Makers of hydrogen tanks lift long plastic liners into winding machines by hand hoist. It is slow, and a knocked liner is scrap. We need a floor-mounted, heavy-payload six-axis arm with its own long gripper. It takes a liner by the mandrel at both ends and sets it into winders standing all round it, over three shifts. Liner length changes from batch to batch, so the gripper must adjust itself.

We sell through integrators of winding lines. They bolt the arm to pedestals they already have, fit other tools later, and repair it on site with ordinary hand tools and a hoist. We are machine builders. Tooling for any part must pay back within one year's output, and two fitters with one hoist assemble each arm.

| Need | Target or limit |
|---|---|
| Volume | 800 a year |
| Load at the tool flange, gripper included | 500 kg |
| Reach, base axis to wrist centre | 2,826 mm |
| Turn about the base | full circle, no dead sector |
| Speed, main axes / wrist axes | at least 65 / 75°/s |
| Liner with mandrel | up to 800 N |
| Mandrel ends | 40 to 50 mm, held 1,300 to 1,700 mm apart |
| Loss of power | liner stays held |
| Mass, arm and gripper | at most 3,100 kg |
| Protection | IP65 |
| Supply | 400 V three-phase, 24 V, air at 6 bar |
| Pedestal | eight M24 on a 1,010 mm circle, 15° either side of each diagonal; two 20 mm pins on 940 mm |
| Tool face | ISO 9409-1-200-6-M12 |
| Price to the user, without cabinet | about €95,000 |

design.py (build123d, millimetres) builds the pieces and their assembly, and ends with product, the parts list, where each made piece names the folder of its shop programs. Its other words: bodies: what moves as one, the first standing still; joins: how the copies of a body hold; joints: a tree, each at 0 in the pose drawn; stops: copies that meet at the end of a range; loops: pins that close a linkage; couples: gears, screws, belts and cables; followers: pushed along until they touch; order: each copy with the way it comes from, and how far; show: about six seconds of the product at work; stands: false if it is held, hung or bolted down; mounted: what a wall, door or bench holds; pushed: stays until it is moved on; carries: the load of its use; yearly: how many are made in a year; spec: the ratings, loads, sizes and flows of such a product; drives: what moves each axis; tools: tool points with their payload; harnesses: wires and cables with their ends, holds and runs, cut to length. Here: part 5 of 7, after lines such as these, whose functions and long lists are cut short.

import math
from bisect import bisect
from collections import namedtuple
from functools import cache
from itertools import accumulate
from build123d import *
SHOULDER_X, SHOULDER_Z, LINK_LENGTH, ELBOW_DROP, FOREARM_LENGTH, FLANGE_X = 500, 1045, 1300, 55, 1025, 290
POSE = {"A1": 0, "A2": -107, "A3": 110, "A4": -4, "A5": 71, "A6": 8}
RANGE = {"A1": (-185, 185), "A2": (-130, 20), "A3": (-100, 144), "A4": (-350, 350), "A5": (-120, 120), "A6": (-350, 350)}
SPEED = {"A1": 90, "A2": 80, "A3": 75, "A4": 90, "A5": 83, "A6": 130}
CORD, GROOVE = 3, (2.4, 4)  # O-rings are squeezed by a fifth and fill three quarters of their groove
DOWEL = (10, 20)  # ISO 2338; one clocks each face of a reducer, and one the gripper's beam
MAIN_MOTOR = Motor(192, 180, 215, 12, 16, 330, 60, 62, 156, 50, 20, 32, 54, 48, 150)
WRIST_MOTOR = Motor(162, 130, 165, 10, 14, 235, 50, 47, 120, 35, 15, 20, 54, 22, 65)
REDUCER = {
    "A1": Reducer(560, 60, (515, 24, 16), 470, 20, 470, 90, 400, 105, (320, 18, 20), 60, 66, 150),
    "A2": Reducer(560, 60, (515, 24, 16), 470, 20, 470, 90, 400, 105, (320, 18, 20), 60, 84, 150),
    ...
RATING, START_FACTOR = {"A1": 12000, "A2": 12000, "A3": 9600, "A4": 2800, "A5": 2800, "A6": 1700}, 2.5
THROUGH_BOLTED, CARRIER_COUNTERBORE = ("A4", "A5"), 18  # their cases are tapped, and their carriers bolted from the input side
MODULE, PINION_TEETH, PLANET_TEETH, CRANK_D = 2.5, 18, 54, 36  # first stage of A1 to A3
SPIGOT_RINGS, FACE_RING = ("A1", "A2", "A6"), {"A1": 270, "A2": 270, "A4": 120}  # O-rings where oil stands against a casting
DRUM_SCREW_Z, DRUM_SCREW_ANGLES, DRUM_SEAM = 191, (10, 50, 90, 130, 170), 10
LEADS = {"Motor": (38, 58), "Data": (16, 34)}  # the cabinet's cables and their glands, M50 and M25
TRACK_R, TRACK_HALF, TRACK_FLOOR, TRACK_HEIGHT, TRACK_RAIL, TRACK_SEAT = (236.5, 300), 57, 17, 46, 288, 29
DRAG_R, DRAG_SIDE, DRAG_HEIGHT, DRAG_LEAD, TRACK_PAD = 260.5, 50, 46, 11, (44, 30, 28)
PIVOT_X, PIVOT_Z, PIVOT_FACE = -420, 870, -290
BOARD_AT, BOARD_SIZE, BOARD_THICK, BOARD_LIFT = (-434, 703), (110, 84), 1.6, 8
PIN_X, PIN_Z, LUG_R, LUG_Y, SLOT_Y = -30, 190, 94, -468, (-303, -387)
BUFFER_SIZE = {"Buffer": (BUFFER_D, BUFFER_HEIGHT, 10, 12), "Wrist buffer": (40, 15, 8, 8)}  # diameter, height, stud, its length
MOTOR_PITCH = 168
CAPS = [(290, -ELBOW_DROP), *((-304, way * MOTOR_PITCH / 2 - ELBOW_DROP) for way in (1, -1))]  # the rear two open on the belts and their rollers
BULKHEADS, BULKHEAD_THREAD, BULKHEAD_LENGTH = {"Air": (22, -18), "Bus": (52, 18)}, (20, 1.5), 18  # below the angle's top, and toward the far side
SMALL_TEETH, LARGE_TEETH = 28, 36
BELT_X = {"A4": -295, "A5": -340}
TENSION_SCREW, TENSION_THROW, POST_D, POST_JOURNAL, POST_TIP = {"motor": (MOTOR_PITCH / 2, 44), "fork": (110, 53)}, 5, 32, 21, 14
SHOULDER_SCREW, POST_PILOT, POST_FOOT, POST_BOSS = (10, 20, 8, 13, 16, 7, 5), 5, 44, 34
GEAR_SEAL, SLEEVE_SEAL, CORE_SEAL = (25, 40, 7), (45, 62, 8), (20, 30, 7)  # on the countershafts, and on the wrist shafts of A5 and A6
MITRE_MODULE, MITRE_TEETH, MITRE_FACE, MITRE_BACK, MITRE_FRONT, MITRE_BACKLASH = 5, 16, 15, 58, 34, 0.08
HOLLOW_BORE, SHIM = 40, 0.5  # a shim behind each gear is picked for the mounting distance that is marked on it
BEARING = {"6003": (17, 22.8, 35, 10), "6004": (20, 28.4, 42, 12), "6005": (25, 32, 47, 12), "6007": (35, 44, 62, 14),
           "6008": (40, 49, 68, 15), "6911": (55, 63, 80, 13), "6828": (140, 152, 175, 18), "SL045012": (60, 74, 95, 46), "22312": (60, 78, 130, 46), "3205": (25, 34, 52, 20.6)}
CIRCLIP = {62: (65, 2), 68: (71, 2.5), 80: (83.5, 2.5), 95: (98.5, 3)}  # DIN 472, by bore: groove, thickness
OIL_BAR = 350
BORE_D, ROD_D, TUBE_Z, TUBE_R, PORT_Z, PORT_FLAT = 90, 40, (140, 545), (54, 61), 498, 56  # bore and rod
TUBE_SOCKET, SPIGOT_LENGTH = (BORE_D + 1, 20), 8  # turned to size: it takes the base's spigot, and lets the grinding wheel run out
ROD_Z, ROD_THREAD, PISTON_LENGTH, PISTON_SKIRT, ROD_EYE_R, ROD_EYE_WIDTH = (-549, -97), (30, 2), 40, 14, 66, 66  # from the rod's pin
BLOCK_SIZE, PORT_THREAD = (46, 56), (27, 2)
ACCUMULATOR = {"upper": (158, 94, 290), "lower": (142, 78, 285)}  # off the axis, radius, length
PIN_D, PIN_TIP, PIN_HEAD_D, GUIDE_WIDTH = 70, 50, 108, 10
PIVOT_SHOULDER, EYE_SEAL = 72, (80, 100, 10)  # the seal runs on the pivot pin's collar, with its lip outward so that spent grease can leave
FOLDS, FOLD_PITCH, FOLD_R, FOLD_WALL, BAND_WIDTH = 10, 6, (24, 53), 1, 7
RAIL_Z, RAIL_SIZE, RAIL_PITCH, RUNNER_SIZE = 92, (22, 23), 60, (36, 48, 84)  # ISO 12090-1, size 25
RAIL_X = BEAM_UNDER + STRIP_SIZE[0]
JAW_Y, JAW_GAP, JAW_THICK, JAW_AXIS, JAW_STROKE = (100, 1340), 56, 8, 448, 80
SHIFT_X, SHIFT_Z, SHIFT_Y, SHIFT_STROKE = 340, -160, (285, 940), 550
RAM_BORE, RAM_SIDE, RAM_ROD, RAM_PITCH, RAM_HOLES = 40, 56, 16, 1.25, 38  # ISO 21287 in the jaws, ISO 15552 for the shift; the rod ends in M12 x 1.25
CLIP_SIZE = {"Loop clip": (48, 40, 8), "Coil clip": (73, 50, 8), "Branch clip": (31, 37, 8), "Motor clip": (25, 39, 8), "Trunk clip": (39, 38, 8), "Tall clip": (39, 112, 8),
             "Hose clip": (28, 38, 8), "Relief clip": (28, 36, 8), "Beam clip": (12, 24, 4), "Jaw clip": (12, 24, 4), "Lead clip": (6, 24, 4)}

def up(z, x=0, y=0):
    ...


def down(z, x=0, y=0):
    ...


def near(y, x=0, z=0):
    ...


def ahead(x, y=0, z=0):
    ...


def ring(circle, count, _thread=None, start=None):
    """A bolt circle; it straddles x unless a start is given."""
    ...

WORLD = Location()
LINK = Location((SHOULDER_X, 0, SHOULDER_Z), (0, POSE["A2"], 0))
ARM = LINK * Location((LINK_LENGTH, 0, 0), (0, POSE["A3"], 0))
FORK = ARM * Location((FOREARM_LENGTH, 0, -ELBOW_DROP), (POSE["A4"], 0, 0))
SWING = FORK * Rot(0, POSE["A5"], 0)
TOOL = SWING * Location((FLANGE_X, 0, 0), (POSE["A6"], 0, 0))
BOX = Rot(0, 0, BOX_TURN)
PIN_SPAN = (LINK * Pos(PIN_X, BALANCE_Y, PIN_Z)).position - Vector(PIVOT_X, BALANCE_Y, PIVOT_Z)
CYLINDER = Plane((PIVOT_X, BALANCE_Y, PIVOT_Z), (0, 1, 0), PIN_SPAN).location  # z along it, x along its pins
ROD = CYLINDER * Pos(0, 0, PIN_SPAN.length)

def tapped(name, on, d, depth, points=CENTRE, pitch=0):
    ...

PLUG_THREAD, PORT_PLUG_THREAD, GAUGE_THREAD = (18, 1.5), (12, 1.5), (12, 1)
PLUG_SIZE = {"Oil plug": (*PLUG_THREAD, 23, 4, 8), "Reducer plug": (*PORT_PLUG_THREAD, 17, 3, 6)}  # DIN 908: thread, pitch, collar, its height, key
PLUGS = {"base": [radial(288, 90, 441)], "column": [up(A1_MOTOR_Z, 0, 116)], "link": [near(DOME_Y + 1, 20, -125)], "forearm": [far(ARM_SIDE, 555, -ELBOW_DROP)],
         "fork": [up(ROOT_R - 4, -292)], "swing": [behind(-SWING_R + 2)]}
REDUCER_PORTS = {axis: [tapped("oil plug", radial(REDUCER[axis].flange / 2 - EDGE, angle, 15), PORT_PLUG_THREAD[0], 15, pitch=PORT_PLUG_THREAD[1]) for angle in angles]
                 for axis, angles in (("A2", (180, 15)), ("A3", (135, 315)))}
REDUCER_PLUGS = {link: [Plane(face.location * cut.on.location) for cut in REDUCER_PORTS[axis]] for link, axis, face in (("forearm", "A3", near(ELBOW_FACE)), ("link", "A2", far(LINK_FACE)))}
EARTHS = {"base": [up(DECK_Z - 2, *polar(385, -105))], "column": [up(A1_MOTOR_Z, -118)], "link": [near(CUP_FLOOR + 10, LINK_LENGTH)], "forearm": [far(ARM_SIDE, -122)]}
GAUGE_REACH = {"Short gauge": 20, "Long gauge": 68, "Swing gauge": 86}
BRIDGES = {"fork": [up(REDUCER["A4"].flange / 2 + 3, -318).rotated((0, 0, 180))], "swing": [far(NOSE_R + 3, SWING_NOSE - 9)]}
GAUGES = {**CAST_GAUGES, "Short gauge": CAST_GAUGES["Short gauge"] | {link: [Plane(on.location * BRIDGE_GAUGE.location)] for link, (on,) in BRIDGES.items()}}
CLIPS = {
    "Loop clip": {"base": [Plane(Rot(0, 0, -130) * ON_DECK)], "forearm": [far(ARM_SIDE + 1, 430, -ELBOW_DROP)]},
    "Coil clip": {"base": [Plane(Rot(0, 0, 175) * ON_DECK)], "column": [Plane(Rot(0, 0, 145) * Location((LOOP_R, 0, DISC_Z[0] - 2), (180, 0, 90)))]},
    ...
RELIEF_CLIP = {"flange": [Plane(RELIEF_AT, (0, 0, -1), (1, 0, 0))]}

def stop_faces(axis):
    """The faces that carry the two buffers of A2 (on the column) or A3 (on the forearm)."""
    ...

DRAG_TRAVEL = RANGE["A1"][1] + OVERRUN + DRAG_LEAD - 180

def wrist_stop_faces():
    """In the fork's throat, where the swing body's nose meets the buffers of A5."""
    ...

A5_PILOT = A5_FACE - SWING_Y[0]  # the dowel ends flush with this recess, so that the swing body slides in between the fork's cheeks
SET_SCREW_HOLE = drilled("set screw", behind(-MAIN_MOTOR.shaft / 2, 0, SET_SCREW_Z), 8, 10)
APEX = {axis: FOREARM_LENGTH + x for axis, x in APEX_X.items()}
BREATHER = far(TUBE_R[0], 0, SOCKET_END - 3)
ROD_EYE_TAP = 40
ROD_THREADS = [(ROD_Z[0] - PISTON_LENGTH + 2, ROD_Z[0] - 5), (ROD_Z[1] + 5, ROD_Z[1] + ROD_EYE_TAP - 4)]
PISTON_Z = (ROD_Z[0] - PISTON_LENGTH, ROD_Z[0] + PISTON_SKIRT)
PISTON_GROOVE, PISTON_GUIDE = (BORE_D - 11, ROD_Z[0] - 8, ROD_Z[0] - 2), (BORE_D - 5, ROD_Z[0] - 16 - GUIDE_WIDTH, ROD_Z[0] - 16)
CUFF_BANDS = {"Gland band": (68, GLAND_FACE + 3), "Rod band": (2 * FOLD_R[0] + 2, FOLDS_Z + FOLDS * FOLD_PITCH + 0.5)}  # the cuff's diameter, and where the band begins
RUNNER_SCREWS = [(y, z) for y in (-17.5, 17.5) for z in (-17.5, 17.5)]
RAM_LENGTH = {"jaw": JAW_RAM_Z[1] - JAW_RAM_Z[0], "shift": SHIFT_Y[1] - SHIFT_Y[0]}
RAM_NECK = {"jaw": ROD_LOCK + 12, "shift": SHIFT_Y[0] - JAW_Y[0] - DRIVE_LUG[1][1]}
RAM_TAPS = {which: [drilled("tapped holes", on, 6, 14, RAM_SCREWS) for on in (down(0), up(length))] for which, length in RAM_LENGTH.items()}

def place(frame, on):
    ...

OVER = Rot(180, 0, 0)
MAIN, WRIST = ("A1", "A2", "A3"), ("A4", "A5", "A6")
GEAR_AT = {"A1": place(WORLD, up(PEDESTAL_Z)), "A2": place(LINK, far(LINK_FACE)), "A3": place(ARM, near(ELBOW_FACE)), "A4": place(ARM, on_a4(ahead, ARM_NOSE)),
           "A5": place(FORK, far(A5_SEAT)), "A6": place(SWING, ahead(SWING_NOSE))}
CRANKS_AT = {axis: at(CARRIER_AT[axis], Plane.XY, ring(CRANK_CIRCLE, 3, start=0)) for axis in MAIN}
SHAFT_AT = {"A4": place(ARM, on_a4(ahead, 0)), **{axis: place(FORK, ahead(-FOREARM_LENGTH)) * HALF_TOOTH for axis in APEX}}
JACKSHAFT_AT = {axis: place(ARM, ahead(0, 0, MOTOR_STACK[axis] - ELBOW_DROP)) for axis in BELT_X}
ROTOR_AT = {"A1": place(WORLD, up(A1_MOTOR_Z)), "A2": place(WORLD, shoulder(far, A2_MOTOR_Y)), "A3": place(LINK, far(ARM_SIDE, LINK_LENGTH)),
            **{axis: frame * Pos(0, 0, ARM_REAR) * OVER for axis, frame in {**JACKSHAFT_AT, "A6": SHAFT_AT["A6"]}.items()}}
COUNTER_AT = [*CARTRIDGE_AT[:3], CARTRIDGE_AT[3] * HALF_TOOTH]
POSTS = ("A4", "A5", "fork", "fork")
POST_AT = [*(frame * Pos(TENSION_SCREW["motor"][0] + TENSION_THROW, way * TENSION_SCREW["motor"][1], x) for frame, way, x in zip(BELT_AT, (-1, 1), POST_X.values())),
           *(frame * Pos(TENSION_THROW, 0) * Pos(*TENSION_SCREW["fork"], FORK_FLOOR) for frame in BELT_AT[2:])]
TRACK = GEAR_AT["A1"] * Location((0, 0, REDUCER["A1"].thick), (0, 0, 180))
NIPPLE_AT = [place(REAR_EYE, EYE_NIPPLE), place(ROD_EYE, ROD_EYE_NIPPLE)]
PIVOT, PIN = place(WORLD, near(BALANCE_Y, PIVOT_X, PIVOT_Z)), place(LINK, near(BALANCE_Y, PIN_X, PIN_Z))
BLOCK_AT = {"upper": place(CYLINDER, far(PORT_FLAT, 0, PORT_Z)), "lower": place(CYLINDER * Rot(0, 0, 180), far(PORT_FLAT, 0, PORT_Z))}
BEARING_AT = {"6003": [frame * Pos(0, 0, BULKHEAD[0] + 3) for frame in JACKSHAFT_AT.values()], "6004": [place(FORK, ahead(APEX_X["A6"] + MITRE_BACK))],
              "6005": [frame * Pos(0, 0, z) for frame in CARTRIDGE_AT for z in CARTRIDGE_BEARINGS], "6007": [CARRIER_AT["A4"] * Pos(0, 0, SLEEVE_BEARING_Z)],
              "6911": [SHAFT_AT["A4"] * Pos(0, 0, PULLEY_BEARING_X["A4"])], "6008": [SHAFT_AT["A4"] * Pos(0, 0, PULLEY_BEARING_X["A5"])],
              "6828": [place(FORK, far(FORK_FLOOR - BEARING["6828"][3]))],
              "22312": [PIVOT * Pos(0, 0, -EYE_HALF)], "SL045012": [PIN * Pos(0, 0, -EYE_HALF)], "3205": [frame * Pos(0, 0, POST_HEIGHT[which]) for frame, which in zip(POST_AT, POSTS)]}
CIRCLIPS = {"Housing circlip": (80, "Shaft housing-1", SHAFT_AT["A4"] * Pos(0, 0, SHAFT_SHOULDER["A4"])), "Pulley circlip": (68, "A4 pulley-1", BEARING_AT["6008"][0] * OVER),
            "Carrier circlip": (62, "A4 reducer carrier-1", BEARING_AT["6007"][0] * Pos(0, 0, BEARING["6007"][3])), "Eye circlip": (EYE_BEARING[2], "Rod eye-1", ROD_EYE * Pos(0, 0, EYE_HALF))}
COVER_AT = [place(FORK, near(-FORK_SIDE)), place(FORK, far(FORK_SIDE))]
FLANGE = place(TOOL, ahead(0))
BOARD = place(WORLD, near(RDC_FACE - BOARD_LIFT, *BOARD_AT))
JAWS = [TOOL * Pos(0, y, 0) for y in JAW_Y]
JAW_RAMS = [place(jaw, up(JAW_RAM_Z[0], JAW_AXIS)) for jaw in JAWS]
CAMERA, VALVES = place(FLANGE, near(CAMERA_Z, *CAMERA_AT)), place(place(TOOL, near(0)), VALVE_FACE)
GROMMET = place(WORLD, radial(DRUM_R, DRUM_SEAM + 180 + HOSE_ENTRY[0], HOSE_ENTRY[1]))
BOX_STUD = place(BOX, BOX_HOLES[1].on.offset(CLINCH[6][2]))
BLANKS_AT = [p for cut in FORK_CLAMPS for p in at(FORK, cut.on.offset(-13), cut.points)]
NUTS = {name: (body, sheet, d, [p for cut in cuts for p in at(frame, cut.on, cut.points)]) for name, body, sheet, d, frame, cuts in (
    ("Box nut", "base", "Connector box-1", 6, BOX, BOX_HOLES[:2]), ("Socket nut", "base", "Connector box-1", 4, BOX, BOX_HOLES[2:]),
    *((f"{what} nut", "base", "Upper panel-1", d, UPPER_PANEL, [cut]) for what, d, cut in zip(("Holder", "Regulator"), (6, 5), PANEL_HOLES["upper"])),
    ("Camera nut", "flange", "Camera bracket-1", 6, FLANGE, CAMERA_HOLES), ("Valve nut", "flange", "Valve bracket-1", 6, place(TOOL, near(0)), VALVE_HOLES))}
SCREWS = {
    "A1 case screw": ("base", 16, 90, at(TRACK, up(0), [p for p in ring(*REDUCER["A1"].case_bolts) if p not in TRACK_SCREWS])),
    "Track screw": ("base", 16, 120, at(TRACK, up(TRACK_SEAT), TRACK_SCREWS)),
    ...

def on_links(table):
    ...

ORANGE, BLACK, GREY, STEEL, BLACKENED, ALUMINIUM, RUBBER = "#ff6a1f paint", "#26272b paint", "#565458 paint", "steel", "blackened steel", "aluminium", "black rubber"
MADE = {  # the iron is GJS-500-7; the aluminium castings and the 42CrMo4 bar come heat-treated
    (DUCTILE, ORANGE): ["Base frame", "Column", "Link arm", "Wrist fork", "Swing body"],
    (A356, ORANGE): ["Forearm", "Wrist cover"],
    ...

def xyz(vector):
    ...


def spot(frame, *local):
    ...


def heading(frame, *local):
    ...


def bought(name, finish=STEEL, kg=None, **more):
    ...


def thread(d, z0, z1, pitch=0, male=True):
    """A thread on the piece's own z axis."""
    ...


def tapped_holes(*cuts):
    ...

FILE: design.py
def motor_pieces(size, name, kg):
    shares = {"housing": (BLACK, 0.24), "stator": ("copper", 0.38), "rotor": (STEEL, 0.23), "brake": (STEEL, 0.11), "resolver": (STEEL, 0.015), "bearing": (STEEL, 0.0125)}
    return {f"{size} motor {part}": bought(name, finish, kg * share) for part, (finish, share) in shares.items()}


def reducer_pieces(axis):
    gear, main = REDUCER[axis], axis in MAIN
    name = f"cycloidal reducer {gear.flange}, {gear.ratio * (PLANET_TEETH // PINION_TEETH if main else 1)}:1, with main bearings, {RATING[axis]} N m" + ("" if main else ", sealed and filled")
    pieces = {"reducer case": bought(name, ORANGE, (0.42 if main else 0.47) * gear.kg), "reducer carrier": bought(name, STEEL, 0.32 * gear.kg), "reducer disc": bought(name, STEEL, 0.07 * gear.kg),
              "main bearing": bought(name, STEEL, (0.03 if main else 0.02) * gear.kg), "lip seal": bought(name, RUBBER, 0.002 * gear.kg, material="rubber FKM"),
              "reducer crank" if main else "reducer input": bought(name, STEEL, (0.02 if main else 0.03) * gear.kg)}
    if axis == "A3":
        pieces["input seal"] = bought(name, RUBBER, 0.02, material="rubber FKM")
    if axis in REDUCER_PORTS:
        pieces["reducer case"]["threads"] = tapped_holes(*REDUCER_PORTS[axis])
    if axis in THROUGH_BOLTED:
        pieces["reducer case"]["threads"] = tapped_holes(tapped("case", down(0), gear.case_bolts[2], gear.thick, ring(*gear.case_bolts)))
    else:
        pieces["reducer carrier"]["threads"] = tapped_holes(tapped("carrier", up(gear.height), gear.out_bolts[2], 1.8 * gear.out_bolts[2], ring(*gear.out_bolts)))
    return {f"{axis} {part}": piece for part, piece in pieces.items()}


def bearing_piece(size, side):
    inside, race, outside, _ = BEARING[size]
    share = (race ** 2 - inside ** 2 if side == "inner" else outside ** 2 - race ** 2) / (outside ** 2 - inside ** 2)
    kg = {"6007": 0.16, "6008": 0.19, "6911": 0.19, "6828": 0.85, "SL045012": 1.25, "22312": 2.95, "3205": 0.18}.get(size)
    kind = {"SL045012": "sealed roller bearing {}", "22312": "spherical roller bearing {} with grease groove W33"}.get(size, "sealed ball bearing {}")
    return bought(kind.format(size) + ", play C3", STEEL, kg * share) if kg else bought(f"BEARING {size}")


def ram_pieces(which, standard, stroke, extras, kg):
    name, tip = f"air cylinder {standard}, bore {RAM_BORE}, stroke {stroke}, 10 bar, with {extras}", RAM_LENGTH[which.lower()] + RAM_NECK[which.lower()]
    return {f"{which} cylinder": bought(name, ALUMINIUM, 0.7 * kg, threads=tapped_holes(*RAM_TAPS[which.lower()])), f"{which} rod": bought(name, "chrome", 0.3 * kg, threads=[thread(12, tip, tip + 18, RAM_PITCH)])}


O_RINGS = {"Main case ring": 465, "A6 case ring": 201, "Main carrier ring": FACE_RING["A1"], "A4 carrier ring": FACE_RING["A4"], "Motor ring": 174, "Cartridge ring": 85, "Gland ring": BORE_D - 5, "Piston ring": ROD_D}
PIECES = {
    **{name: {"folder": name.lower().replace(" ", "_"), "material": material, "finish": finish} for (material, finish), names in MADE.items() for name in names},
    **motor_pieces("Main", "servo motor 400 V 8.2 kW, 48 N m at standstill, with resolver and 24 V brake that holds 120 N m", 39),
    **motor_pieces("Wrist", "servo motor 400 V 4 kW, 22 N m at standstill, splined hollow shaft, with resolver and 24 V brake that holds 32 N m", 20),
    **{name: piece for axis in REDUCER for name, piece in reducer_pieces(axis).items()},
    **{f"Bearing {size} {side}": bearing_piece(size, side) for size in BEARING for side in ("inner", "outer")},
    **{name: bought(f"ISO4762 M{d}x{length}", ORANGE if name in ("A3 carrier screw", "A4 case screw") else BLACKENED) for name, (_, d, length, _) in SCREWS.items()},
    **{f"{name} key": bought("parallel key DIN 6885 6x6x20", STEEL, 0.005) for name in ("Jackshaft", "Shaft", "Countershaft", "Input")},
    **{name: bought(f"CLINCH M{d}", "zinc steel") for name, (_, _, d, _) in NUTS.items()},
    **{name: bought(f"ORING {inside}x{CORD}", RUBBER, material="rubber NBR") for name, inside in O_RINGS.items()},
    **{name: bought(f"circlip DIN 472 {d}x{CIRCLIP[d][1]}", BLACKENED, d * CIRCLIP[d][1] / 9000) for name, (d, _, _) in CIRCLIPS.items()},
    **{f"{name} dowel": bought("ISO2338 {}x{}".format(*DOWEL)) for name in ("Case", "Carrier", "Beam")},
    **{name: bought("lip seal DIN 3760 {} x {} x {}".format(*size), RUBBER, 0.008, material="rubber FKM") for name, size in (("Gear seal", GEAR_SEAL), ("A5 shaft seal", SLEEVE_SEAL), ("A6 shaft seal", CORE_SEAL))},
    "Eye seal": bought("lip seal DIN 3760 {} x {} x {}".format(*EYE_SEAL), RUBBER, 0.04, material="rubber NBR"),
    **{name: bought(f"Zerol mitre gear, module {MITRE_MODULE}, {MITRE_TEETH} teeth, bore {hole}, case-hardened, flanks ground", STEEL, kg)
       for name, hole, kg in (("Mitre gear", 20, 0.5), ("Hollow mitre gear", HOLLOW_BORE, 0.33))},
    "Gear shim": bought("shim ring DIN 988 20x28, 0.3 to 0.7", STEEL, 0.001), "Hollow gear shim": bought("shim ring DIN 988 40x50, 0.3 to 0.7", STEEL, 0.003),
    "Foot shim": bought("pack of shim rings DIN 988 6x12, 1 to 3", STEEL, 0.001),
    "Tube key": bought("low parallel key DIN 6885-3 6x4x20", STEEL, 0.004), "Pinion set screw": bought("ISO4026 M8x8", BLACKENED),
    "Blanking plug": bought("rubber stopper for a hole of 8", RUBBER, 0.001, material="rubber NBR"),
    "Drum seal": bought("split grommet 104 for nine cables", RUBBER, 0.06, material="rubber EPDM"), "Entry seal": bought("split grommet 36 for seven cables", RUBBER, 0.02, material="rubber EPDM"),
    "Earth stud": bought("earth stud M6 with lock nut", "brass", 0.015, threads=[thread(6, 0, -7)]),
    **ram_pieces("Jaw", "ISO 21287", JAW_STROKE, "24 V position sensor and 1400 N rod lock", 1.7), **ram_pieces("Shift", "ISO 15552", SHIFT_STROKE, "24 V position sensor and 1400 N rod lock", 4.2),
    "Pinion key": bought("parallel key DIN 6885 10x8x40", STEEL, 0.024),
    "Flange dowel": bought("ISO2338 12x24"),
    "Needle bearing": bought("drawn cup needle bearing HK2016-2RS", STEEL, 0.019),
    "Motor belt": bought("high-power toothed belt HTD 600-8M-20", RUBBER, 0.07, material="rubber CR"), "A5 belt": bought("high-power toothed belt HTD 760-8M-20", RUBBER, 0.09, material="rubber CR"),
    "A6 belt": bought("high-power toothed belt HTD 712-8M-20", RUBBER, 0.08, material="rubber CR"),
    **{kind: bought(f"polyurethane buffer {d} x {height} with steel core, on an M{stud} stud", RUBBER, d * d * height / 500000, material="TPU", threads=[thread(stud, 0, -length)])
       for kind, (d, height, stud, length) in BUFFER_SIZE.items()},
    "Track pad": bought("polyurethane buffer block {} x {} x {} with steel core".format(*TRACK_PAD), RUBBER, 0.08, material="TPU"),
    **{name: bought(f"magnetic oil plug DIN 908 M{d}x{pitch} with seal", "zinc steel", d * d / 9300, threads=[thread(d, 0, -12, pitch)]) for name, (d, pitch, *_) in PLUG_SIZE.items()},
    **{kind: bought(f"mastering gauge cartridge M12x1 with cap, pin {reach} long", "zinc steel", 0.05, threads=[thread(GAUGE_THREAD[0], 0, -10, GAUGE_THREAD[1])]) for kind, reach in GAUGE_REACH.items()},
    **{kind: bought(f"rubber-lined cable clamp {inside}, {height} high on a hexagon foot with an M{stud} stud", "zinc steel", (inside + height) / 1000, threads=[thread(stud, 0, -1.5 * stud)])
       for kind, (inside, height, stud) in CLIP_SIZE.items()},
    **{f"{which} bulkhead": bought(name, "nickel", 0.06, threads=[thread(BULKHEAD_THREAD[0], 0, BULKHEAD_LENGTH, BULKHEAD_THREAD[1])])
       for which, name in zip(BULKHEADS, ("push-in bulkhead elbow for hose 10, 10 bar", "panel feed-through for two M12 plugs, 4 pins, screened, IP67, 60 V 4 A"))},
    "Bulkhead nut": bought("lock nut M20x1.5", "nickel", 0.01, threads=[thread(BULKHEAD_THREAD[0], 0, 6, BULKHEAD_THREAD[1], male=False)]),
    "Slide bush": bought("trumpet slide insert for conduit 17, for a clamp of 48", "black plastic", 0.06, material="PA6"),
    "Grommet": bought("grommet 10 x 20", RUBBER, 0.003, material="rubber EPDM"),
    "Board pillar": bought("hexagon spacer M3x8, male and female", "brass", 0.002, threads=[thread(3, 0, -6), thread(3, BOARD_LIFT, 2, male=False)]),
    "Air regulator": bought("air filter regulator G1/4, 10 bar, with inlet elbow", "#e8e8e8 plastic", 0.35),
    "Base socket": bought("heavy-duty bulkhead socket 24B with gasket and modular insert, 500 V 40 A", "#9a9a96 paint", 0.35),
    **{f"{which} plug": bought(f"heavy-duty hood and plug 24B, 500 V 40 A, gland for a cable of {d}", "#b4b4b0 paint", 0.5) for which, (d, _) in LEADS.items()},
    "Grease nipple": bought("grease nipple DIN 71412 M6", "zinc steel", 0.005, threads=[thread(6, 0, -6)]), "Breather": bought("sintered breather M6", "brass", 0.005, threads=[thread(6, 0, -6)]),
    "Grease relief": bought("grease relief valve M6, 0.3 bar", "zinc steel", 0.005, threads=[thread(6, 0, -6)]),
    "Rod seal": bought("rod seal 40 x 48 x 6, 400 bar", RUBBER, 0.004, material="rubber NBR"),
    "Rod wiper": bought("rod wiper 40 x 48 x 4", RUBBER, 0.003, material="rubber NBR"),
    **{name: bought(f"stepless ear clamp {d} x {BAND_WIDTH}", "stainless steel", 0.01) for name, (d, _) in CUFF_BANDS.items()},
    "Pivot cap": bought("cover plug 20, head 70", RUBBER, 0.04, material="rubber NBR"),
    **{f"{name} guide": bought(f"split guide ring {d} x 2.5 x {GUIDE_WIDTH}", "#7a5c3a plastic", 0.01, material="PTFE") for name, d in (("Rod", ROD_D), ("Piston", BORE_D))},
    "Burst disc": bought(f"burst disc plug M12x1.5, {OIL_BAR} bar", BLACKENED, 0.04, threads=[thread(12, 0, -12, 1.5)]),
    "Piston seal": bought(f"piston seal {BORE_D} x {PISTON_GROOVE[0]} x 6, 400 bar", RUBBER, 0.01, material="rubber NBR"), "Bellows": bought("rod bellows 60 to 40, 80 to 380 long", RUBBER, 0.2, material="rubber CR"),
    **{f"{which} accumulator": bought(f"diaphragm accumulator {litres} l, {OIL_BAR} bar, sealed stud ISO 9974", BLACK, kg, threads=[thread(PORT_THREAD[0], 0, -16, PORT_THREAD[1])])
       for which, litres, kg in (("Upper", 4, 10), ("Lower", 2.8, 7))},
    "Pressure gauge": bought("pressure gauge 63, 0 to 400 bar", "#f2f2f2 plastic", 0.2, threads=[thread(12, 0, -12, 1.5)]),
    "Filling valve": bought("hydraulic test coupling M12x1.5, 630 bar", BLACKENED, 0.06, threads=[thread(12, 0, -12, 1.5)]),
    "Rail": bought("linear ball guide, size 25", STEEL, 8.5),
    "Runner": bought("linear ball guide, size 25", STEEL, 0.5, threads=tapped_holes(tapped("runner", ahead(RUNNER_SIZE[0]), 6, 11, RUNNER_SCREWS))),
    "Camera": bought("stereo camera 24 V 12 W", "#e8e8e8 plastic", 1.6),
    "Valve terminal": bought("valve terminal, three closed-centre 5/3 valves and three spring-return 3/2 valves that vent the rod locks, 24 V 10 W, with bus node, sensor inputs and pressure switch", "#55585e plastic", 5),
}
PIECES["Rear tension screw"] = bought("shoulder screw ISO 7379 {} x {}, M{}, grade 12.9".format(*SHOULDER_SCREW), BLACKENED, 0.027,
                                      threads=[thread(SHOULDER_SCREW[2], -SHOULDER_SCREW[1], -SCREWS["Rear tension screw"][2])])
PIECES["Main motor rotor"]["threads"] = tapped_holes(SET_SCREW_HOLE)
PIECES["Piston rod"]["threads"] = [thread(ROD_THREAD[0], *span, ROD_THREAD[1]) for span in ROD_THREADS]
PIECES["Piston"]["threads"] = [thread(ROD_THREAD[0], ROD_Z[0], ROD_Z[0] - PISTON_LENGTH, ROD_THREAD[1], male=False)]
PIECES["Rod eye"]["threads"] = [{"male": False, "d": ROD_THREAD[0], "pitch": ROD_THREAD[1], "from": [ROD_Z[1], 0, 0], "to": [ROD_Z[1] + ROD_EYE_TAP, 0, 0]}]


# ---------------------------------------------------------------- Bodies, joins and joints
FITTINGS = {"Oil plug": PLUGS, "Reducer plug": REDUCER_PLUGS, "Earth stud": EARTHS, **GAUGES, **CLIPS, "Relief clip": RELIEF_CLIP}


def copies(name, *numbers):
    return [f"{name}-{k}" for k in numbers]


def first(count, name):
    return copies(name, *range(1, count + 1))


def single(*names):
    return [f"{name}-1" for name in names]


def fitted(name, table, link):
    """The copies of a fitting that stand on one link, with their places."""
    links = [key for key, planes in table.items() for _ in planes]
    return [(f"{name}-{k}", where) for k, (key, where) in enumerate(zip(links, on_links(table)), 1) if key == link]


def link_fittings(link):
    return [fitting for name, table in FITTINGS.items() for fitting in fitted(name, table, link)]


def motor_copy(axis, part):
    return f"{'Main' if axis in MAIN else 'Wrist'} motor {part}-{(MAIN + WRIST).index(axis) % 3 + 1}"


def motor_case(axis):
    size, k = "Main" if axis in MAIN else "Wrist", (MAIN + WRIST).index(axis) % 3
    return [motor_copy(axis, part) for part in ("housing", "stator", "brake", "resolver")] + copies(f"{size} motor bearing", 2 * k + 1, 2 * k + 2)


def gear_case(axis):
    return single(f"{axis} reducer case", f"{axis} lip seal") + first(2, f"{axis} main bearing") + ["A3 input seal-1"] * (axis == "A3")


def gear_carrier(axis):
    return single(f"{axis} reducer carrier") + first(2, f"{axis} reducer disc")


COUNTERSHAFTS = ["Countershaft-1", "Countershaft-2", "A6 input shaft-1", "Countershaft-3"]
TENSION_POSTS = single("A4 tension post", "A5 tension post") + first(2, "Fork tension post")


def countershaft_keys(k):
    """Its gear's key and, on all but the splined one, its pulley's."""
    return copies("Countershaft key", k, *{1: [5], 2: [6], 3: [], 4: [7]}[k])


def countershaft_copies(k):
    return [COUNTERSHAFTS[k - 1], f"Mitre gear-{k}", f"Gear shim-{k}", *countershaft_keys(k), *copies("Bearing 6005 inner", 2 * k - 1, 2 * k)]


def jaw_copies(k):
    return [f"Sled-{k}", f"Jaw block-{k}", f"Cylinder mount-{k}", f"Jaw cylinder-{k}", f"Jaw clip-{k}", *copies("Jaw cheek", 2 * k - 1, 2 * k)]


PINIONS = dict(zip(MAIN, ("Short pinion-1", "Short pinion-2", "Long pinion-1")))
BEAM_WELDS = [*single("Beam pad", "Camera bracket", "Camera floor", "Valve bracket"), *(c for name in ("End plate", "Rail strip", "Jaw riser", "Cylinder foot") for c in first(2, name))]
BODIES = {
    "base": single("Base frame", "Main case ring", "Stop track") + first(2, "Track pad") + gear_case("A1"),
    "drag stop": ["Drag stop-1"],
    "column": [*single("Column", "Resolver box", "Resolver board", "Pivot pin", "Pivot washer", "Pivot cap", "Bearing 22312 inner", "Entry seal"), *first(4, "Board pillar"), *first(2, "Buffer"),
               *first(2, "Main carrier ring"), *first(2, "Motor ring"), *gear_carrier("A1"), *gear_carrier("A2"), *motor_case("A1"), *motor_case("A2")],
    "link": [*single("Link arm", "Rod pin", "Pin spacer", "Bearing SL045012 inner"), "Main case ring-2", *gear_case("A2"), *gear_carrier("A3")],
    "forearm": [*single("Forearm", "Rear weight", "Shaft housing", "Bearing 6911 outer", "Housing circlip"), *first(len(CAPS), "Inspection cap"), *copies("Buffer", 3, 4),
                *single("Interface bracket", "Air bulkhead", "Bus bulkhead", "Slide bush"), *first(2, "Bulkhead nut"), *first(2, "Bearing 6003 outer"), *first(2, "Motor belt"),
                *TENSION_POSTS[:2], *first(2, "Bearing 3205 inner"), "Motor ring-3", *gear_case("A3"), *gear_case("A4"), *(c for axis in ("A3", *WRIST) for c in motor_case(axis))],
    "fork": [*single("Wrist fork", "A5 belt", "A6 belt", "Bearing 6004 outer", "Bearing 6007 outer", "Bearing 6828 outer", "Carrier circlip", "A5 shaft seal", "Gauge bridge"),
             *first(2, "Wrist cover"), *first(2, "Cartridge"), *first(2, "Wrist buffer"),
             *TENSION_POSTS[2:], *copies("Bearing 3205 inner", 3, 4), *first(2, "Cartridge ring"), *first(2, "Gear seal"), *first(len(BLANKS_AT), "Blanking plug"), "A4 carrier ring-1",
             *first(4, "Bearing 6005 outer"), *gear_carrier("A4"), *gear_case("A5")],
    "swing": [*single("Swing body", "Trunnion", "Bearing 6828 inner", "A6 case ring"), "Cartridge-3", "Gauge bridge-2", *copies("Bearing 6005 outer", 5, 6, 7, 8),
              *copies("Cartridge ring", 3, 4), *copies("Gear seal", 3, 4), *gear_carrier("A5"), *gear_case("A6")],
    "flange": [*single("Tool flange", "Adapter", "Flange dowel", "Beam dowel", "Beam", "Shift cylinder", "Camera", "Valve terminal", "Relief arm"), *BEAM_WELDS,
               *first(2, "Foot shim"), *first(2, "Rail"), *jaw_copies(2), *gear_carrier("A6")],
    "sled": [*single("Drive lug", "Shift rod"), *first(4, "Runner"), *jaw_copies(1)],
    "sliding jaw": single("Jaw rod", "Jaw pad"), "fixed jaw": ["Jaw rod-2", "Jaw pad-2"],
    "cylinder": single("Cylinder tube", "Cylinder base", "Cylinder eye", "Eye cap", "Grease nipple", "Breather", "Gland", "Gland ring", "Rod seal", "Bellows", "Upper port block", "Lower port block",
                       "Upper accumulator", "Lower accumulator", "Pressure gauge", "Filling valve", "Burst disc", "Rod guide", "Rod wiper", *CUFF_BANDS,
                       "Bearing 22312 outer", "Eye seal", "Grease relief"),
    "rod": [*single("Piston rod", "Piston", "Piston seal", "Piston ring", "Piston guide", "Rod eye", "Eye circlip", "Bearing SL045012 outer"), "Grease nipple-2"],
    **{f"{axis} rotor": [motor_copy(axis, "rotor"), PINIONS[axis], f"Pinion key-{k}", f"Pinion set screw-{k}"] for k, axis in enumerate(MAIN, 1)},
    **{f"{axis} crank {k}": [f"{axis} reducer crank-{k}"] for axis in MAIN for k in (1, 2, 3)},
    **{f"tension roller {k}": [f"Bearing 3205 outer-{k}"] for k in (1, 2, 3, 4)},
    **{f"{axis} rotor": [motor_copy(axis, "rotor"), f"{axis} jackshaft-1", f"Small pulley-{k}", f"Bearing 6003 inner-{k}", f"Jackshaft key-{k}"] for k, axis in enumerate(BELT_X, 1)},
    "A4 shaft": single("A4 drive shaft", "A4 pulley", "A4 reducer input", "Bearing 6911 inner", "Bearing 6008 outer", "Pulley circlip", "Tube key"),

    "A5 shaft": [*single("A5 drive shaft", "A5 pulley", "Bearing 6008 inner", "A5 wrist shaft", "Hollow mitre gear", "Hollow gear shim", "Bearing 6007 inner", "Needle bearing", "A6 shaft seal"),
                 *copies("Tube key", 2, 3)],
    "A6 rotor": [motor_copy("A6", "rotor"), *single("A6 drive shaft", "A6 wrist shaft", "Bearing 6004 inner"), "Mitre gear-5", "Gear shim-5", "Shaft key-1"],
    "A5 countershaft": [*countershaft_copies(1), "Small pulley-3"], "A5 input": [*single("A5 reducer input", "Input key"), "Small pulley-6"],
    "A6 countershaft": [*countershaft_copies(2), "Small pulley-4"], "A6 cross shaft": [*countershaft_copies(4), "Small pulley-5"], "A6 input": [*countershaft_copies(3), "A6 reducer input-1"],
}
DOWELLED = {f"{axis} reducer {part}-1": f"{part.title()} dowel-{k}" for k, axis in enumerate(REDUCER, 1) for part in ("case", "carrier")}
DOWELLED["Swing body-1"] = DOWELLED.pop("A5 reducer carrier-1")
for body, members in BODIES.items():
    members += [dowel for part, dowel in DOWELLED.items() if part in members]
    members += [name for name, _ in link_fittings(body)] + [c for name, (home, _, _, places) in (SCREWS | NUTS).items() if home == body for c in first(len(places), name)]

PRESSED = {
    "Near drum cover-1": ["Drum seal-1"], "Column-1": ["Pivot pin-1", "Pivot cap-1", "Entry seal-1"], "Pivot pin-1": ["Bearing 22312 inner-1"], "Rod pin-1": ["Bearing SL045012 inner-1"],
    "Cylinder eye-1": single("Bearing 22312 outer", "Eye seal"), "Rod eye-1": ["Bearing SL045012 outer-1"], "Gland-1": ["Bellows-1"],
    "Shaft housing-1": ["Bearing 6911 outer-1"], "Wrist fork-1": single("Bearing 6004 outer", "Bearing 6828 outer") + first(len(BLANKS_AT), "Blanking plug"),
    "A4 reducer carrier-1": single("Bearing 6007 outer", "A5 shaft seal"), "Tool flange-1": ["Flange dowel-1"], "Adapter-1": ["Beam dowel-1"],
    "A4 pulley-1": ["Bearing 6008 outer-1"], "A5 reducer input-1": ["Small pulley-6"],
    **{post: [f"Bearing 3205 inner-{k}"] for k, post in enumerate(TENSION_POSTS, 1)},
    **{f"{axis} jackshaft-1": [f"Small pulley-{k}", f"Bearing 6003 inner-{k}"] for k, axis in enumerate(BELT_X, 1)},
    "A4 drive shaft-1": single("A4 pulley", "Bearing 6911 inner"), "A5 drive shaft-1": single("A5 pulley", "Bearing 6008 inner"),
    "A5 wrist shaft-1": single("Hollow mitre gear", "Bearing 6007 inner", "Needle bearing", "A6 shaft seal"), "A6 wrist shaft-1": ["Mitre gear-5", "Bearing 6004 inner-1"],
    **{COUNTERSHAFTS[k - 1]: [f"Mitre gear-{k}", *copies("Small pulley", *pulleys), *copies("Bearing 6005 inner", 2 * k - 1, 2 * k)] for k, pulleys in enumerate(([3], [4], [], [5]), 1)},
    **{f"Cartridge-{k}": [f"Gear seal-{k}", *copies("Bearing 6005 outer", 2 * k - 1, 2 * k)] for k in (1, 2, 3)}, "Trunnion-1": ["Bearing 6828 inner-1", "Gear seal-4", *copies("Bearing 6005 outer", 7, 8)],
}
WELDED = {"Beam-1": BEAM_WELDS, "Valve bracket-1": ["Relief arm-1"], "Camera bracket-1": ["Camera floor-1"], "Near drum cover-1": ["Connector box-1", *first(2, "Box lid")], "Connector box-1": first(2, "Box lid"),
          "Cylinder tube-1": single("Cylinder base", "Upper port block", "Lower port block"), "Cylinder base-1": ["Cylinder eye-1"]}
JOINS = [[other, one, how] for how, table in (("press", PRESSED), ("weld", WELDED)) for one, others in table.items() for other in others]
JOINS += [[nut, sheet, "press"] for name, (_, sheet, _, places) in NUTS.items() for nut in first(len(places), name)]
JOINS += [[f"{name}-1", holder, "snap"] for name, (_, holder, _) in CIRCLIPS.items()] + [["Piston guide-1", "Piston-1", "snap"], ["Rod guide-1", "Gland-1", "snap"]]
JOINS += [[dowel, part, "press"] for part, dowel in DOWELLED.items()] + [[pad, "Stop track-1", "glue"] for pad in first(2, "Track pad")]
JOINS += [[band, "Bellows-1", "crimp"] for band in single(*CUFF_BANDS)] + [["Slide bush-1", "Loop clip-2", "clamp"]]
JOINS += [[f"{which} plug-1", f"Base socket-{k}", "snap"] for k, which in enumerate(LEADS, 1)]  # two levers lock each hood past centre


def joint(name, on, moves, frame, span=None, kind="hinge"):
    """Turns about the frame's z, or slides along it."""
    return {"name": name, "type": kind, "on": on, "moves": moves, "at": spot(frame), "axis": xyz(frame.z_axis.direction * 1000), **({"range": list(span)} if span else {})}


def travel(axis):
    return [end - POSE[axis] for end in RANGE[axis]]


PIN_PATH = [(Location((SHOULDER_X, 0, SHOULDER_Z), (0, angle, 0)) * Pos(PIN_X, 0, PIN_Z)).position - Vector(PIVOT_X, 0, PIVOT_Z) for angle in range(RANGE["A2"][0], RANGE["A2"][1] + 1, 2)]
BALANCE_SWING = [math.degrees(math.atan2(PIN_SPAN.Z, PIN_SPAN.X) - math.atan2(p.Z, p.X)) for p in PIN_PATH]
BALANCE_STROKE = (TUBE_Z[0] + SPIGOT_LENGTH - (PIN_SPAN.length + PISTON_Z[0]), PORT_Z + 12 - (PIN_SPAN.length + PISTON_Z[1]))
CHAIN = ("base", "column", "link", "forearm", "fork", "swing", "flange")
AXIS_AT = {**GEAR_AT, "A3": GEAR_AT["A3"] * OVER}
# What spins: the body that its turns are counted from, and its axis. The A3 and A6 rotors run in motors on the forearm, in line with the link named here
SPINDLES = {
    **{f"tension roller {k}": ("fork" if which == "fork" else "forearm", frame) for k, (which, frame) in enumerate(zip(POSTS, BEARING_AT["3205"]), 1)},
    "A1 rotor": ("column", ROTOR_AT["A1"]), "A2 rotor": ("column", ROTOR_AT["A2"]), "A3 rotor": ("link", ROTOR_AT["A3"]),
    **{f"{axis} crank {k}": ("link" if axis == "A3" else "column", frame) for axis in MAIN for k, frame in enumerate(CRANKS_AT[axis], 1)},
    "A4 shaft": ("forearm", GEAR_AT["A4"]), "A4 rotor": ("forearm", ROTOR_AT["A4"] * OVER),
    "A5 input": ("fork", GEAR_AT["A5"]), "A5 countershaft": ("fork", COUNTER_AT[0] * OVER), "A5 shaft": ("fork", GEAR_AT["A4"]), "A5 rotor": ("forearm", ROTOR_AT["A5"] * OVER),
    "A6 input": ("swing", GEAR_AT["A6"]), "A6 cross shaft": ("swing", COUNTER_AT[3]), "A6 countershaft": ("fork", COUNTER_AT[1]), "A6 rotor": ("fork", GEAR_AT["A4"]),
}
JOINTS = [
    *(joint(axis, CHAIN[k], CHAIN[k + 1], AXIS_AT[axis], travel(axis)) for k, axis in enumerate(RANGE)),
    joint("drag stop", "base", "drag stop", TRACK * Pos(0, 0, TRACK_FLOOR), (-DRAG_TRAVEL, DRAG_TRAVEL)),
    joint("balance pivot", "column", "cylinder", PIVOT * OVER, (math.floor(min(BALANCE_SWING)), math.ceil(max(BALANCE_SWING)))),
    joint("balance stroke", "cylinder", "rod", CYLINDER * Pos(0, 0, TUBE_Z[1]), BALANCE_STROKE, "slide"),
    joint("shift", "flange", "sled", place(JAWS[0], near(0, RAIL_X, RAIL_Z)), (0, SHIFT_STROKE), "slide"),
    *(joint(name, on, name, frame, (0, JAW_STROKE), "slide") for name, on, frame in zip(("sliding jaw", "fixed jaw"), ("sled", "flange"), JAW_RAMS)),
    *(joint(name, on, name, frame) for name, (on, frame) in SPINDLES.items()),
]


def couple(follows, drive, between, **how):
    return {"follows": follows, "drive": drive, "between": between, **how}


# Turning A4 also turns A5 and A6 a little, and A5 turns A6; the controller cancels this, and each train is given alone here
COUPLES = [
    *(couple(f"{axis} crank {k}", axis, [f"{axis} reducer crank-{k}", f"{axis} reducer {'carrier' if axis == 'A1' else 'case'}-1"], ratio=way * REDUCER[axis].ratio, unit=True)
      for axis, way in zip(MAIN, (-1, 1, -1)) for k in (1, 2, 3)),
    *(couple(f"{axis} rotor", f"{axis} crank 1", [PINIONS[axis], f"{axis} reducer crank-1"], ratio=way * PLANET_TEETH / PINION_TEETH) for axis, way in zip(MAIN, (-1, -1, 1))),
    *(couple(name, axis, single(f"{axis} reducer input", f"{axis} reducer disc"), ratio=-REDUCER[axis].ratio, unit=True) for axis, name in zip(WRIST, ("A4 shaft", "A5 input", "A6 input"))),
    couple("A4 rotor", "A4 shaft", ["Small pulley-1", "A4 pulley-1"], belt="Motor belt-1"),
    couple("A5 countershaft", "A5 input", ["Small pulley-3", "Small pulley-6"], belt="A5 belt-1"),
    couple("A5 shaft", "A5 countershaft", ["Hollow mitre gear-1", "Mitre gear-1"], ratio=-1),
    couple("A5 rotor", "A5 shaft", ["Small pulley-2", "A5 pulley-1"], belt="Motor belt-2"),
    couple("A6 cross shaft", "A6 input", ["Mitre gear-4", "Mitre gear-3"], ratio=-1),
    couple("A6 countershaft", "A6 cross shaft", ["Small pulley-4", "Small pulley-5"], belt="A6 belt-1"),
    couple("A6 rotor", "A6 countershaft", ["Mitre gear-5", "Mitre gear-2"], ratio=-1),
    # The rollers run on the belts' backs, which turns them as a crossed belt would
    *(couple(f"tension roller {k}", drive, [f"Bearing 3205 outer-{k}", f"Small pulley-{k}"], belt=belt, crossed=True)
      for k, (drive, belt) in enumerate((("A4 rotor", "Motor belt-1"), ("A5 rotor", "Motor belt-2"), ("A5 countershaft", "A5 belt-1"), ("A6 countershaft", "A6 belt-1")), 1)),
]
AIR_BAR = 6


def servo_drive(axis):
    motor, efficiency = (MAIN_MOTOR, 0.85) if axis in MAIN else (WRIST_MOTOR, 0.8)
    gain = efficiency * REDUCER[axis].ratio * (PLANET_TEETH / PINION_TEETH if axis in MAIN else LARGE_TEETH / SMALL_TEETH if axis in BELT_X else 1)
    limit = RATING[axis]
    return {"joint": axis, "by": [motor_copy(axis, "stator"), motor_copy(axis, "rotor")], "rated": int(min(motor.torque * gain, limit)),
            "peak": int(min(motor.peak * gain, START_FACTOR * limit)), "speed": SPEED[axis], "brake": True,
            **({"with": "A4"} if axis in APEX else {})}


def air_drive(name, by):
    force = int(0.9 * AIR_BAR / 10 * math.pi * (RAM_BORE ** 2 - RAM_ROD ** 2) / 4)
    return {"joint": name, "by": by, "rated": force, "peak": force, "speed": 400}


DRIVES = [*map(servo_drive, RANGE), air_drive("shift", single("Shift cylinder", "Shift rod")),
          *(air_drive(name, [f"Jaw cylinder-{k}", f"Jaw rod-{k}"]) for k, name in enumerate(("sliding jaw", "fixed jaw"), 1))]


# ---------------------------------------------------------------- Order of assembly
PLUS_X, MINUS_X, PLUS_Y, MINUS_Y, PLUS_Z, MINUS_Z = (1, 0, 0), (-1, 0, 0), (0, 1, 0), (0, -1, 0), (0, 0, 1), (0, 0, -1)


def put(what, frame=None, way=PLUS_Z, far_off=100):
    """One step: the pieces come from that way of the frame."""
    return {"put": [what] if isinstance(what, str) else what, **({"from": xyz(Vector(spot(frame, *(1000 * w for w in way))) - frame.position), "travel": far_off} if frame else {})}


def lead(what, frame, *moves):
    """A step of several straight moves, from the place outward."""
    return {**put(what), "path": [heading(frame, *move) for move in moves]}


def group(name, *steps):
    return {"group": name, "steps": list(steps)}


def fasten(name, part=slice(None)):
    """The screws of one kind; those that point the same way go in together."""
    _, _, length, places = SCREWS[name]
    steps = {}
    for k, p in list(enumerate(places, 1))[part]:
        steps.setdefault(tuple(round(value, 2) for value in heading(p)), put([], p, PLUS_Z, length + 30))["put"].append(f"{name}-{k}")
    return list(steps.values())


def fasten_singly(name):
    return [step for k in range(len(SCREWS[name][3])) for step in fasten(name, slice(k, k + 1))]


def fit_out(link):
    return [put(name, where, PLUS_Z, 20 + GAUGE_REACH.get(name[:-2], 0)) for name, where in link_fittings(link)]


def clinch(*names):
    return [put(f"{name}-{k}", where, PLUS_Z, 10) for name in names for k, where in enumerate(NUTS[name][3], 1)]


def bearing(size, k=1):
    return [f"Bearing {size} inner-{k}", f"Bearing {size} outer-{k}"]


def motor_unit(axis):
    return [*motor_case(axis), motor_copy(axis, "rotor")]


def reducer_unit(axis):
    return gear_case(axis) + gear_carrier(axis) + (first(3, f"{axis} reducer crank") if axis in MAIN else [f"{axis} reducer input-1"])


def sealed_reducer(axis, case_ring=None, carrier_ring=None):
    dowels = [DOWELLED.get(f"{axis} reducer {part}-1") for part in ("case", "carrier")]
    return group(f"{axis} reducer", put(reducer_unit(axis)), *(put(name, GEAR_AT[axis], way, 30) for name, way in zip((*dowels, case_ring, carrier_ring), 2 * (MINUS_Z, PLUS_Z)) if name))


def tensioner(k):
    return group(f"tensioner {k}", put(TENSION_POSTS[k - 1]), put(bearing("3205", k), POST_AT[k - 1], PLUS_Z, 30))


def main_motor_steps(axis):
    frame, k = ROTOR_AT[axis], MAIN.index(axis) + 1
    return [group(f"{axis} motor", put(PINIONS[axis]), put(f"Pinion key-{k}", frame, PLUS_X, 20), put(motor_unit(axis), frame, PLUS_Z, 80), put(f"Pinion set screw-{k}", frame, MINUS_X, 20)),
            put(f"Motor ring-{k}", frame, PLUS_Z, 30), put(f"@{axis} motor", frame, PLUS_Z, 900), *fasten(f"{axis} motor screw")]


def wrist_motor_steps(axis, k):
    """A jackshaft's pulley slides into the slack belt, and its bearing floats in the bulkhead."""
    frame = JACKSHAFT_AT.get(axis, SHAFT_AT[axis])
    shaft = [put("A6 drive shaft-1", frame, MINUS_Z, 1000)] if axis == "A6" else [
        group(f"{axis} jackshaft", put(f"{axis} jackshaft-1"), put(f"Jackshaft key-{k}", frame, PLUS_X, 20), put(f"Small pulley-{k}", frame, PLUS_Z, 130), put(bearing("6003", k), frame, PLUS_Z, 30)),
        put(f"@{axis} jackshaft", frame, MINUS_Z, 200)]
    return [*shaft, put(motor_unit(axis), frame, MINUS_Z, 80), *fasten(f"{axis} motor screw")]


def bridge_steps(link, k):
    return [put(f"Gauge bridge-{k}", on_links(BRIDGES)[k - 1], PLUS_Z, 30), *fasten(f"{link.title()} bridge screw")]


def cartridge_group(k, housing, pulley=None, belt=None):
    """Pulley and gear are pressed on with the shaft's other end on the anvil, so no bearing takes the force. A belt is hung over the pulley's flange, and goes in with the cartridge."""
    frame, (gear_key, *pulley_key) = COUNTER_AT[k - 1], countershaft_keys(k)
    shaft = [group(f"countershaft {k}", put(COUNTERSHAFTS[k - 1]), put(pulley_key, frame, PLUS_X, 20), put(pulley, frame, PLUS_Z, 40)),
             put(f"@countershaft {k}", frame, PLUS_Z, 140)] if pulley else [put(COUNTERSHAFTS[k - 1], frame, PLUS_Z, 140)]
    return group(f"cartridge {k}", put(housing), put([f"Gear seal-{k}", f"Cartridge ring-{k}"], frame, MINUS_Z, 40),
                 put(bearing("6005", 2 * k - 1), frame, MINUS_Z, 30), put(bearing("6005", 2 * k), frame, PLUS_Z, 30), *shaft,
                 put(f"Gear shim-{k}", frame, MINUS_Z, 40), put(gear_key, frame, PLUS_X, 90), put(f"Mitre gear-{k}", frame, MINUS_Z, 40),
                 *[put(bearing("6828"), frame, MINUS_Z, 130)] * (k == 4), *([{**put(belt), "in_place": "threaded"}] if belt else []))


def jaw_group(k, which):
    frame = JAWS[k - 1]
    return group(f"{which.lower()} jaw unit", put(f"Jaw block-{k}"), put(f"Sled-{k}", frame, MINUS_X, 30), *fasten(f"{which} block screw"),
                 put(f"Jaw cheek-{2 * k - 1}", frame, MINUS_Y), *fasten(f"{which} cheek screw", slice(4)), put(f"Jaw clip-{k}", frame, PLUS_Y, 20),
                 group(f"jaw cylinder {k}", put([f"Jaw cylinder-{k}", f"Jaw rod-{k}"]), put(f"Cylinder mount-{k}", frame, MINUS_Z, 30), *fasten(f"{which} mount screw")),
                 put(f"@jaw cylinder {k}", frame, PLUS_Y), *fasten(f"{which} cylinder screw", slice(2)), put(f"Jaw pad-{k}", frame, PLUS_Z, 200),
                 put(f"Jaw cheek-{2 * k}", frame, PLUS_Y), *fasten(f"{which} cheek screw", slice(4, 8)), *fasten(f"{which} cylinder screw", slice(2, 4)))


def buffer_steps(axis, frame, start):
    return [put(f"Buffer-{k}", place(frame, on), PLUS_Z, 30) for k, on in enumerate(stop_faces(axis), start)]


WRIST_STEPS = [
    put("Wrist fork-1"), *(put(f"Blanking plug-{k}", where, PLUS_Z, 20) for k, where in enumerate(BLANKS_AT, 1)), put(bearing("6004"), FORK, MINUS_X, 200),
    *(put(f"Wrist buffer-{k}", place(FORK, on), PLUS_Z, 20) for k, on in enumerate(wrist_stop_faces(), 1)),
    group("A6 pinion", put("A6 wrist shaft-1"), put("Shaft key-1", SHAFT_AT["A6"], PLUS_X, 20), put("Mitre gear-5", FORK, PLUS_X, 60), put("Gear shim-5", FORK, PLUS_X, 30)),
    put("@A6 pinion", FORK, MINUS_X, 200),
    group("A5 pinion", put("A5 wrist shaft-1"), put("Needle bearing-1", FORK, PLUS_X, 60), put("A6 shaft seal-1", FORK, PLUS_X, 30), put(bearing("6007"), FORK, MINUS_X, 80)),
    group("wrist input", sealed_reducer("A4", carrier_ring="A4 carrier ring-1"), put("@A4 reducer"),
          *(put(name, FORK, PLUS_X) for name in ("@A5 pinion", "Carrier circlip-1", "A5 shaft seal-1", "Hollow gear shim-1")),
          put("Tube key-3", SHAFT_AT["A5"], PLUS_X, 30), put("Hollow mitre gear-1", FORK, PLUS_X, 40)),
    put("@wrist input", FORK, MINUS_X, 200), *fasten("A4 carrier screw"),
    group("swing", put("Swing body-1"), put(DOWELLED["Swing body-1"], SWING, MINUS_Y, 30), cartridge_group(3, "Cartridge-3"), put("@cartridge 3", SWING, PLUS_X, 170), *fasten("Swing cartridge screw"),
          sealed_reducer("A6", "A6 case ring-1"), put("@A6 reducer", SWING, PLUS_X, 60), *fasten("A6 case screw"),
          put("Tool flange-1", SWING, PLUS_X, 30), *fasten("A6 carrier screw"), *bridge_steps("swing", 2), *fit_out("swing")),
    # A drift through the carrier's bore backs the input shaft while its pulley is pressed on
    group("A5 drive", sealed_reducer("A5"), put("@A5 reducer"), lead("Input key-1", GEAR_AT["A5"], (10, 0, 0), (0, 0, -40)), put("Small pulley-6", FORK, MINUS_Y, 40)),
    lead("@A5 drive", FORK, (0, 100, 0), (320, 0, 0)), *fasten("A5 case screw"),
    lead("@swing", SWING, (0, A5_PILOT + 0.5, 0), (260, 0, 190)), *fasten("A5 carrier screw"),  # on a slant, so that the gauge's pin passes the reducer
    cartridge_group(1, "Cartridge-1", "Small pulley-3", "A5 belt-1"), put("@cartridge 1", FORK, MINUS_Y, 150),
    cartridge_group(2, "Cartridge-2", "Small pulley-4"), put("@cartridge 2", FORK, PLUS_Y, 150), *fasten("Fork cartridge screw"),
    cartridge_group(4, "Trunnion-1", "Small pulley-5", "A6 belt-1"), put("@cartridge 4", FORK, PLUS_Y, 150), *fasten("Trunnion screw"),
    tensioner(3), put("@tensioner 3", FORK, MINUS_Y, 70), tensioner(4), put("@tensioner 4", FORK, PLUS_Y, 70),
    *fasten("Fork tension screw"), *(put(f"Wrist cover-{k}", frame) for k, frame in enumerate(COVER_AT, 1)), *fasten("Cover screw"), *bridge_steps("fork", 1), *fit_out("fork"),
]
BALANCE_STEPS = [
    put("Cylinder tube-1"), *(put(f"{which.title()} port block-1", frame, PLUS_Z, 30) for which, frame in BLOCK_AT.items()),  # the bore is ground now, while both ends are open
    put("Cylinder base-1", CYLINDER, MINUS_Z, 30), put("Cylinder eye-1", CYLINDER, MINUS_Z, 30), put("Breather-1", place(CYLINDER, BREATHER), PLUS_Z, 30),
    group("piston", put("Piston-1"), put("Piston ring-1", ROD, PLUS_Z, 30), put("Piston seal-1", ROD, PLUS_Z, 40), put("Piston guide-1", ROD, MINUS_Z, 40), put("Piston rod-1", ROD, PLUS_Z, 70)),
    put("@piston", ROD, PLUS_Z, 420),
    group("gland", put("Gland-1"), put("Gland ring-1", ROD, MINUS_Z, 30), put("Rod guide-1", ROD, MINUS_Z, 40), put("Rod seal-1", ROD, PLUS_Z, 40), put("Rod wiper-1", ROD, PLUS_Z, 20)),
    put("@gland", ROD, PLUS_Z, 240), *fasten("Gland screw"),
    group("bellows", put("Bellows-1"), put("Gland band-1", ROD, MINUS_Z, 30), put("Rod band-1", ROD, PLUS_Z, 30)),
    put("@bellows", ROD, PLUS_Z, 200), put("Rod eye-1", ROD, PLUS_Z, 50), put(bearing("22312"), PIVOT), put("Eye seal-1", PIVOT, MINUS_Z, 30), put(bearing("SL045012"), PIVOT),
    put("Eye circlip-1", PIVOT, PLUS_Z, 20), put("Pin spacer-1", PIVOT, MINUS_Z, 30), put("Pressure gauge-1", PIVOT, PLUS_Z, 60), put("Filling valve-1", PIVOT, PLUS_Z, 60),
    put("Burst disc-1", PIVOT, MINUS_Z, 60), *(put(f"Grease nipple-{k}", where, PLUS_Z, 20) for k, where in enumerate(NIPPLE_AT, 1)),
]
GRIPPER_STEPS = [
    put("Beam-1"), put("Beam pad-1", TOOL, MINUS_X), put("Valve bracket-1", TOOL, MINUS_Z), put("End plate-1", TOOL, MINUS_Y), put("End plate-2", TOOL, PLUS_Y),
    put(first(2, "Rail strip") + first(2, "Jaw riser"), TOOL, PLUS_X), put([*first(2, "Cylinder foot"), "Camera bracket-1"], TOOL, MINUS_Z),
    *clinch("Camera nut", "Valve nut"), put("Relief arm-1", TOOL, MINUS_Z), put("Camera floor-1", TOOL, PLUS_X),
    put(first(2, "Rail") + first(4, "Runner"), TOOL, PLUS_X), *fasten("Rail screw", slice(1, None, 2)),
    *({**step, "aside": dict.fromkeys(first(4, "Runner"), heading(TOOL, 0, RAIL_PITCH, 0))} for step in fasten("Rail screw", slice(0, None, 2))),
    put(single("Shift cylinder", "Shift rod"), TOOL, PLUS_X), put("Foot shim-1", TOOL, MINUS_Z, 40), lead("Foot shim-2", TOOL, (0, 0, 8), (60, 0, 0)), *fasten("Foot screw"),
    put("Drive lug-1", TOOL, MINUS_Y, 40),
    jaw_group(1, "Sliding"), put("@sliding jaw unit", TOOL, PLUS_X), *fasten("Sliding sled screw"), *fasten("Lug screw"),
    jaw_group(2, "Fixed"), put("@fixed jaw unit", TOOL, PLUS_X), *fasten("Fixed sled screw"),
    put("Camera-1", CAMERA), *fasten("Camera screw"), put("Valve terminal-1", VALVES), *fasten("Valve screw"), *fit_out("flange"),
]
ORDER = [
    put("Base frame-1"), *fit_out("base"),
    sealed_reducer("A1", "Main case ring-1", "Main carrier ring-1"), put("@A1 reducer", WORLD), *fasten("A1 case screw"),
    put("Stop track-1", WORLD), *fasten("Track screw"), put([*first(2, "Track pad"), "Drag stop-1"], WORLD),
    group("column", put("Column-1"), put("Pivot pin-1", PIVOT, PLUS_Z, 200), put("Pivot cap-1", PIVOT, MINUS_Z, 30), *buffer_steps("A2", WORLD, 1), *fit_out("column")[:-2]),
    put("@column", WORLD), *fasten("A1 carrier screw"), *main_motor_steps("A1"),
    group("link arm", put("Link arm-1"), sealed_reducer("A2", "Main case ring-2", "Main carrier ring-2"), put("@A2 reducer", LINK, PLUS_Y), *fasten("A2 case screw"),
          *fasten("Boss screw"), *fit_out("link")),
    put("@link arm", WORLD, MINUS_Y, 400), *fasten("A2 carrier screw"), *main_motor_steps("A2"),
    group("forearm", put("Forearm-1"), sealed_reducer("A3"), put("@A3 reducer", ARM, MINUS_Y), *fasten("A3 case screw"), *buffer_steps("A3", ARM, 3), *fit_out("forearm")),
    put("@forearm", ARM, PLUS_Y, 200), *fasten("A3 carrier screw"),
    *(step for k, way in ((1, 1), (2, -1)) for step in (tensioner(k), lead(f"@tensioner {k}", ARM, (0, -TENSION_SCREW["motor"][1], way * MOTOR_PITCH / 2), (-150, 0, 0)))),
    put(first(2, "Rear tension screw"), ARM, MINUS_X),
    group("shaft housing", put("Shaft housing-1"), put(bearing("6911"), ARM, PLUS_X, 30), put("Housing circlip-1", ARM, PLUS_X, 20)),
    group("A5 tube", put("A5 drive shaft-1"), put(bearing("6008"), ARM, MINUS_X)),
    group("shaft pack", put("A4 drive shaft-1"), put("@shaft housing", ARM, MINUS_X), lead("Tube key-1", SHAFT_AT["A4"], (4, 0, 0), (0, 0, -40)), put("A4 pulley-1", ARM, MINUS_X),
          put("@A5 tube", ARM, MINUS_X, 960), put("Pulley circlip-1", ARM, MINUS_X), put("Tube key-2", SHAFT_AT["A5"], PLUS_X, 40), put("A5 pulley-1", ARM, MINUS_X)),
    put("@shaft pack", ARM, MINUS_X, 1040), *fasten("Housing screw"), *({**put(belt), "in_place": "threaded"} for belt in first(2, "Motor belt")),
    *main_motor_steps("A3"), *(step for k, axis in enumerate(WRIST, 1) for step in wrist_motor_steps(axis, k)),
    group("wrist", *WRIST_STEPS), put("@wrist", ARM, PLUS_X, 120), *fasten_singly("A4 case screw"),
    put(first(len(CAPS), "Inspection cap"), ARM, PLUS_Y, 30), *fasten("Cap screw"), put("Rear weight-1", ARM, PLUS_Y, 300), *fasten("Weight screw"),
    put("Interface bracket-1", ARM, PLUS_Z, 30), *fasten("Load pad screw"), put(single("Air bulkhead", "Bus bulkhead"), ARM, MINUS_X, 30), put(first(2, "Bulkhead nut"), ARM, PLUS_X, 20),
    put("Slide bush-1", ARM, PLUS_X, 45),
    group("counterbalance", *BALANCE_STEPS), {**put("@counterbalance", PIVOT, PLUS_Z, 250), "turn": {"at": spot(PIVOT), "axis": [0, 1, 0], "angle": 13}},
    put("Rod pin-1", PIN, PLUS_Z, 220), *fasten("Pin screw"), put("Pivot washer-1", PIVOT), *fasten("Pivot screw"), put("Eye cap-1", PIVOT), *fasten("Eye cap screw"), put("Grease relief-1", PIVOT),
    *(lead(f"{which.title()} accumulator-1", CYLINDER, (0, 0, -18), (-300, 0, 0)) for which in ACCUMULATOR), *fit_out("column")[-2:],
    put("Entry seal-1", BOARD, PLUS_Z, 30), put(first(4, "Board pillar"), BOARD), put("Resolver board-1", BOARD), *fasten("Board screw"),
    put("Flange dowel-1", FLANGE, PLUS_Z, 30), put("Adapter-1", FLANGE, PLUS_Z, 40), *fasten("Adapter screw"), put("Beam dowel-1", FLANGE, PLUS_Z, 30),
    group("gripper", *GRIPPER_STEPS), put("@gripper", FLANGE), *fasten_singly("Beam screw"),
    group("drum front", put("Near drum cover-1"), put("Connector box-1", BOX, MINUS_Y), *clinch("Box nut", "Socket nut"), put("Earth stud-5", BOX_STUD, PLUS_Z, 20),
          put("Box lid-1", BOX, MINUS_Z), put("Box lid-2", BOX, PLUS_Z, 200), put("Grommet-1", GROMMET), {**put("Drum seal-1"), "in_place": "threaded"}, put(first(2, "Base socket"), BOX, PLUS_X), *fasten("Socket screw")),
    put("@drum front", Rot(0, 0, DRUM_SEAM), MINUS_Y, 600), *fasten("Drum screw", slice(5, 10)),
    put("Far drum cover-1", Rot(0, 0, DRUM_SEAM), PLUS_Y, 600), *fasten("Drum screw", slice(5)), put("Resolver box-1", BOARD, PLUS_Z, 250), *fasten("Resolver box screw"),
    group("upper panel", put("Upper panel-1"), *clinch("Holder nut", "Regulator nut")), put("Panel gasket-1", BOX, MINUS_Y),
    put("@upper panel", BOX, MINUS_Y), put("Lower panel-1", BOX, MINUS_Y), *fasten("Panel screw"),
    put(single("Hose holder", "Air regulator"), BOX, MINUS_Y), *fasten("Holder screw"), *fasten("Regulator screw"),
    put(single("Motor plug", "Data plug"), BOX, PLUS_X),
]
